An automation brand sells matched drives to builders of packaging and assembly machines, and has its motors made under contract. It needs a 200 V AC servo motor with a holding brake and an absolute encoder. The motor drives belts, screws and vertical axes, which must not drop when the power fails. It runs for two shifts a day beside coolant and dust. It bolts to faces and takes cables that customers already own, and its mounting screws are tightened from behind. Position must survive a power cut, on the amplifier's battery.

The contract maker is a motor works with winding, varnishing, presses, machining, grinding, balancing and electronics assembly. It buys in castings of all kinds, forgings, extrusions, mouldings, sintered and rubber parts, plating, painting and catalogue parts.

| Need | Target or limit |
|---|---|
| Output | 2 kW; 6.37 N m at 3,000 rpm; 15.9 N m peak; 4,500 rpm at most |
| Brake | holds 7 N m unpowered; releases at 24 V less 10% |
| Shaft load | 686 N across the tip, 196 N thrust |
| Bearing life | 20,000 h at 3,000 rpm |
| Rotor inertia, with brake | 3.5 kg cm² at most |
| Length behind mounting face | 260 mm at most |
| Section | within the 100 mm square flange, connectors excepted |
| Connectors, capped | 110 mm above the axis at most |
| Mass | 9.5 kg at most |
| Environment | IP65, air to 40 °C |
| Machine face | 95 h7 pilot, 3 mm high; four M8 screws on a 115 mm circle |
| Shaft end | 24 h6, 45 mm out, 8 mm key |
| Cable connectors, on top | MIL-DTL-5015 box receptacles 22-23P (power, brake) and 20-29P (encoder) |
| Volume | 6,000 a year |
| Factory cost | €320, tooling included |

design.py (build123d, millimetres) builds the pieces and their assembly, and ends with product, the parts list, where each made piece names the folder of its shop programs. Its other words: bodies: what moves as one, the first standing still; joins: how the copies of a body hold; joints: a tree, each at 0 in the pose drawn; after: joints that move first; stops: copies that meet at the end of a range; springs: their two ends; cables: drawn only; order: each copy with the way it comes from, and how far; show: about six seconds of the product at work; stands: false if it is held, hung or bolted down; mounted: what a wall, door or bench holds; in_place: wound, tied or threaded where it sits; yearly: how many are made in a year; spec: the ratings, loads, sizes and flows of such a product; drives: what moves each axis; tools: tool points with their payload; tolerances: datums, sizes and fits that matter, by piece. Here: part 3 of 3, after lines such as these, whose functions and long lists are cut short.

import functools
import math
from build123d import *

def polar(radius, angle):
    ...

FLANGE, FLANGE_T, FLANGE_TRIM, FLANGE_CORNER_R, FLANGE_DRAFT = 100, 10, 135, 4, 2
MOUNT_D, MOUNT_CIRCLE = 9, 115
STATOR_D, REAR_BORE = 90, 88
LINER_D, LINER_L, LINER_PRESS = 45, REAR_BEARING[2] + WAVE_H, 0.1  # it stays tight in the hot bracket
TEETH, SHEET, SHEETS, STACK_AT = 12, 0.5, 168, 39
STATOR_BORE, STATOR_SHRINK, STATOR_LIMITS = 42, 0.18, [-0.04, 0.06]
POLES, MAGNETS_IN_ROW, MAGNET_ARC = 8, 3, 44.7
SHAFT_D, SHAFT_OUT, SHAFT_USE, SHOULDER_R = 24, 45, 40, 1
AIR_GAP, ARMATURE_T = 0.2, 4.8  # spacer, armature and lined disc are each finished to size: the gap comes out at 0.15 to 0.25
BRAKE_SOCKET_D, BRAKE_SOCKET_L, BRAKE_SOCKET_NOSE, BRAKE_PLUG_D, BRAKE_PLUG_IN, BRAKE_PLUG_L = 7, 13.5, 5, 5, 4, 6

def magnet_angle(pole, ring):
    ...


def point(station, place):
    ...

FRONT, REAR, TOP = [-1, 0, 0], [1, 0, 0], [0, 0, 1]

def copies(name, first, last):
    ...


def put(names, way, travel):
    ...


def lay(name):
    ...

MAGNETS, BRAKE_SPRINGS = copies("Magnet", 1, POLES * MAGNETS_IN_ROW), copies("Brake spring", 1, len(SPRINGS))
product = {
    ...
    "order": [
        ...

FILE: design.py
        {"group": "rotor", "steps": [
            lay("Shaft-1"), put("Stub pin-1", TOP, 10), put("Balance ring-1", REAR, 190),  # the rings go on warm
            *[put(name, [0, *polar(1, magnet_angle(*divmod(k, MAGNETS_IN_ROW)))], 10) for k, name in enumerate(MAGNETS)],
            put("Rear balance ring-1", REAR, 100), {"put": ["Magnet band-1"], "in_place": "wound"},
            put("Retainer-1", FRONT, 75), put(["Front bearing outer-1", "Front bearing inner-1"], FRONT, 70), put("Front circlip-1", FRONT, 55),
            put(["Rear bearing outer-1", "Rear bearing inner-1"], REAR, 80), put("Hub key-1", TOP, 10),
            put("@front end", FRONT, 70), put(copies("Sealing washer", 1, 3), FRONT, 10), put(copies("Retainer screw", 1, 3), FRONT, 35)]},
        put("@rotor", FRONT, 205), put(copies("Screw M4x20", 1, 4), FRONT, 30),  # held between centres against the magnets' pull
        {"group": "rear end", "steps": [lay("Rear bracket-1"), put("Bearing liner-1", FRONT, 20), put("Wave washer-1", FRONT, 20), put("Bracket pin-1", REAR, 20),
                                        put("Frame O-ring-1", FRONT, 10), put("Large O-ring-2", REAR, 10), put("Brake socket-1", REAR, 25)]},
        put("@rear end", REAR, 80), put(copies("Screw M4x20", 5, 8), REAR, 25),
        put("Brake hub-1", REAR, 65), put("Hub circlip-1", REAR, 55), put("Brake plate-1", REAR, 65), put(copies("Brake spacer", 1, 3), REAR, 15),
        {"group": "disc", "steps": [lay("Disc core-1"), put("Lining-1", REAR, 10)]},  # the lining is moulded on
        put("@disc", REAR, 65), put("Armature-1", REAR, 55),
        {"group": "magnet", "steps": [  # grease keeps the springs in their pockets
            lay("Magnet body-1"), put("Brake coil-1", FRONT, 20), {"put": ["Potting-1"], "in_place": "poured"}, put(BRAKE_SPRINGS, FRONT, 20)]},
        put("@magnet", REAR, 50), put(copies("Brake screw", 1, 3), REAR, 45), {"put": ["Brake plug-1"], "path": [[BRAKE_PLUG_IN + 0.5, 0, 0], [0, 0, 15]]},
        put("Brake housing-1", REAR, 65), put(copies("Housing screw", 1, 4), REAR, 45),
        {"group": "base", "steps": [lay("Encoder base-1"), put("Dust seal-1", FRONT, 12), put("Base O-ring-1", FRONT, 8)]},
        put("@base", REAR, 30), put(copies("Screw M3x10", 9, 11), REAR, 15),
        {"group": "encoder", "steps": [
            lay("Encoder body-1"), put(["Encoder bearing outer-2", "Encoder bearing inner-2"], REAR, 12), put("Encoder hub-1", REAR, 22),
            put(["Encoder bearing outer-1", "Encoder bearing inner-1"], FRONT, 10), put("Code disc-1", REAR, 10), put("Ring magnet-1", REAR, 10),
            put("Encoder board-1", REAR, 8), put("Board socket-1", REAR, 5), put(copies("Board screw", 1, 3), REAR, 10),
            put(copies("Plate washer", 1, 2), FRONT, 5), put("Spring plate-1", FRONT, 5), put(copies("Plate screw", 1, 2), FRONT, 8)]},
        put("@encoder", REAR, 20), put("Hub screw-1", REAR, 20), put(copies("Tab screw", 1, 2), REAR, 25), put("Harness plug-1", TOP, 8),
        put("Base O-ring-2", REAR, 35), put("Encoder cover-1", REAR, 40), put(copies("Screw M3x10", 5, 8), REAR, 35),
        put("Signal gasket-1", TOP, 5), put("Signal receptacle-1", TOP, 15), put(copies("Screw M3x10", 1, 4), TOP, 25),
        put("Earth terminal-1", TOP, 5), put("Earth screw-1", TOP, 10), put("Pedestal gasket-1", TOP, 8), put("Pedestal-1", TOP, 10),
        put("Power gasket-1", TOP, 5), put("Power receptacle-1", TOP, 15), put(copies("Pedestal screw", 1, 4), TOP, 40),
        put("Oil seal-1", FRONT, 55), put("Shaft key-1", TOP, 10), put(["Power cap-1", "Signal cap-1"], TOP, 20),
        {"put": ["Shaft wrap-1"], "in_place": "wound"}, {"put": ["Rubber band-1"], "in_place": "tied"},
    ],
    "show": [{"move": {"brake": AIR_GAP, "disc float": AIR_GAP / 2}, "seconds": 0.4}, {"move": {"shaft": 90}, "seconds": 0.8}, {"move": {"shaft": 180}, "seconds": 0.8},
             {"move": {"shaft": 1080}, "seconds": 1.8}, {"move": {"shaft": 0}, "seconds": 1.8}, {"move": {"brake": 0, "disc float": 0}, "seconds": 0.4}],
    # Limits of the two steel pieces that aluminium holds by its grip alone
    "tolerances": {"Bearing liner": {"features": [{"at": [(LINER_D + LINER_PRESS) / 2, 0, LINER_L / 2], "size": "js7"}]},
                   "Lamination": {"features": [{"at": [(STATOR_D + STATOR_SHRINK) / 2, 0, SHEET / 2], "size": STATOR_LIMITS}]}},
    "stands": False,
    "mounted": ["Front bracket-1"],
    "spec": {"size": [None, FLANGE, 149], "grams": 8300, "volts": 200, "watts": 2000, "ip": 65, "mates": [["Front bracket-1", f"PCD {MOUNT_CIRCLE}"]],
             "loads": [{"on": "Shaft-1", "newtons": 686, "way": [0, 0, -1], "at": point(-SHAFT_OUT, (0, 0))},
                       {"on": "Shaft-1", "newtons": 196, "way": REAR, "at": point(-SHAFT_OUT, (0, 0))}, {"joint": "shaft", "newton_metres": 15.9}]},
}
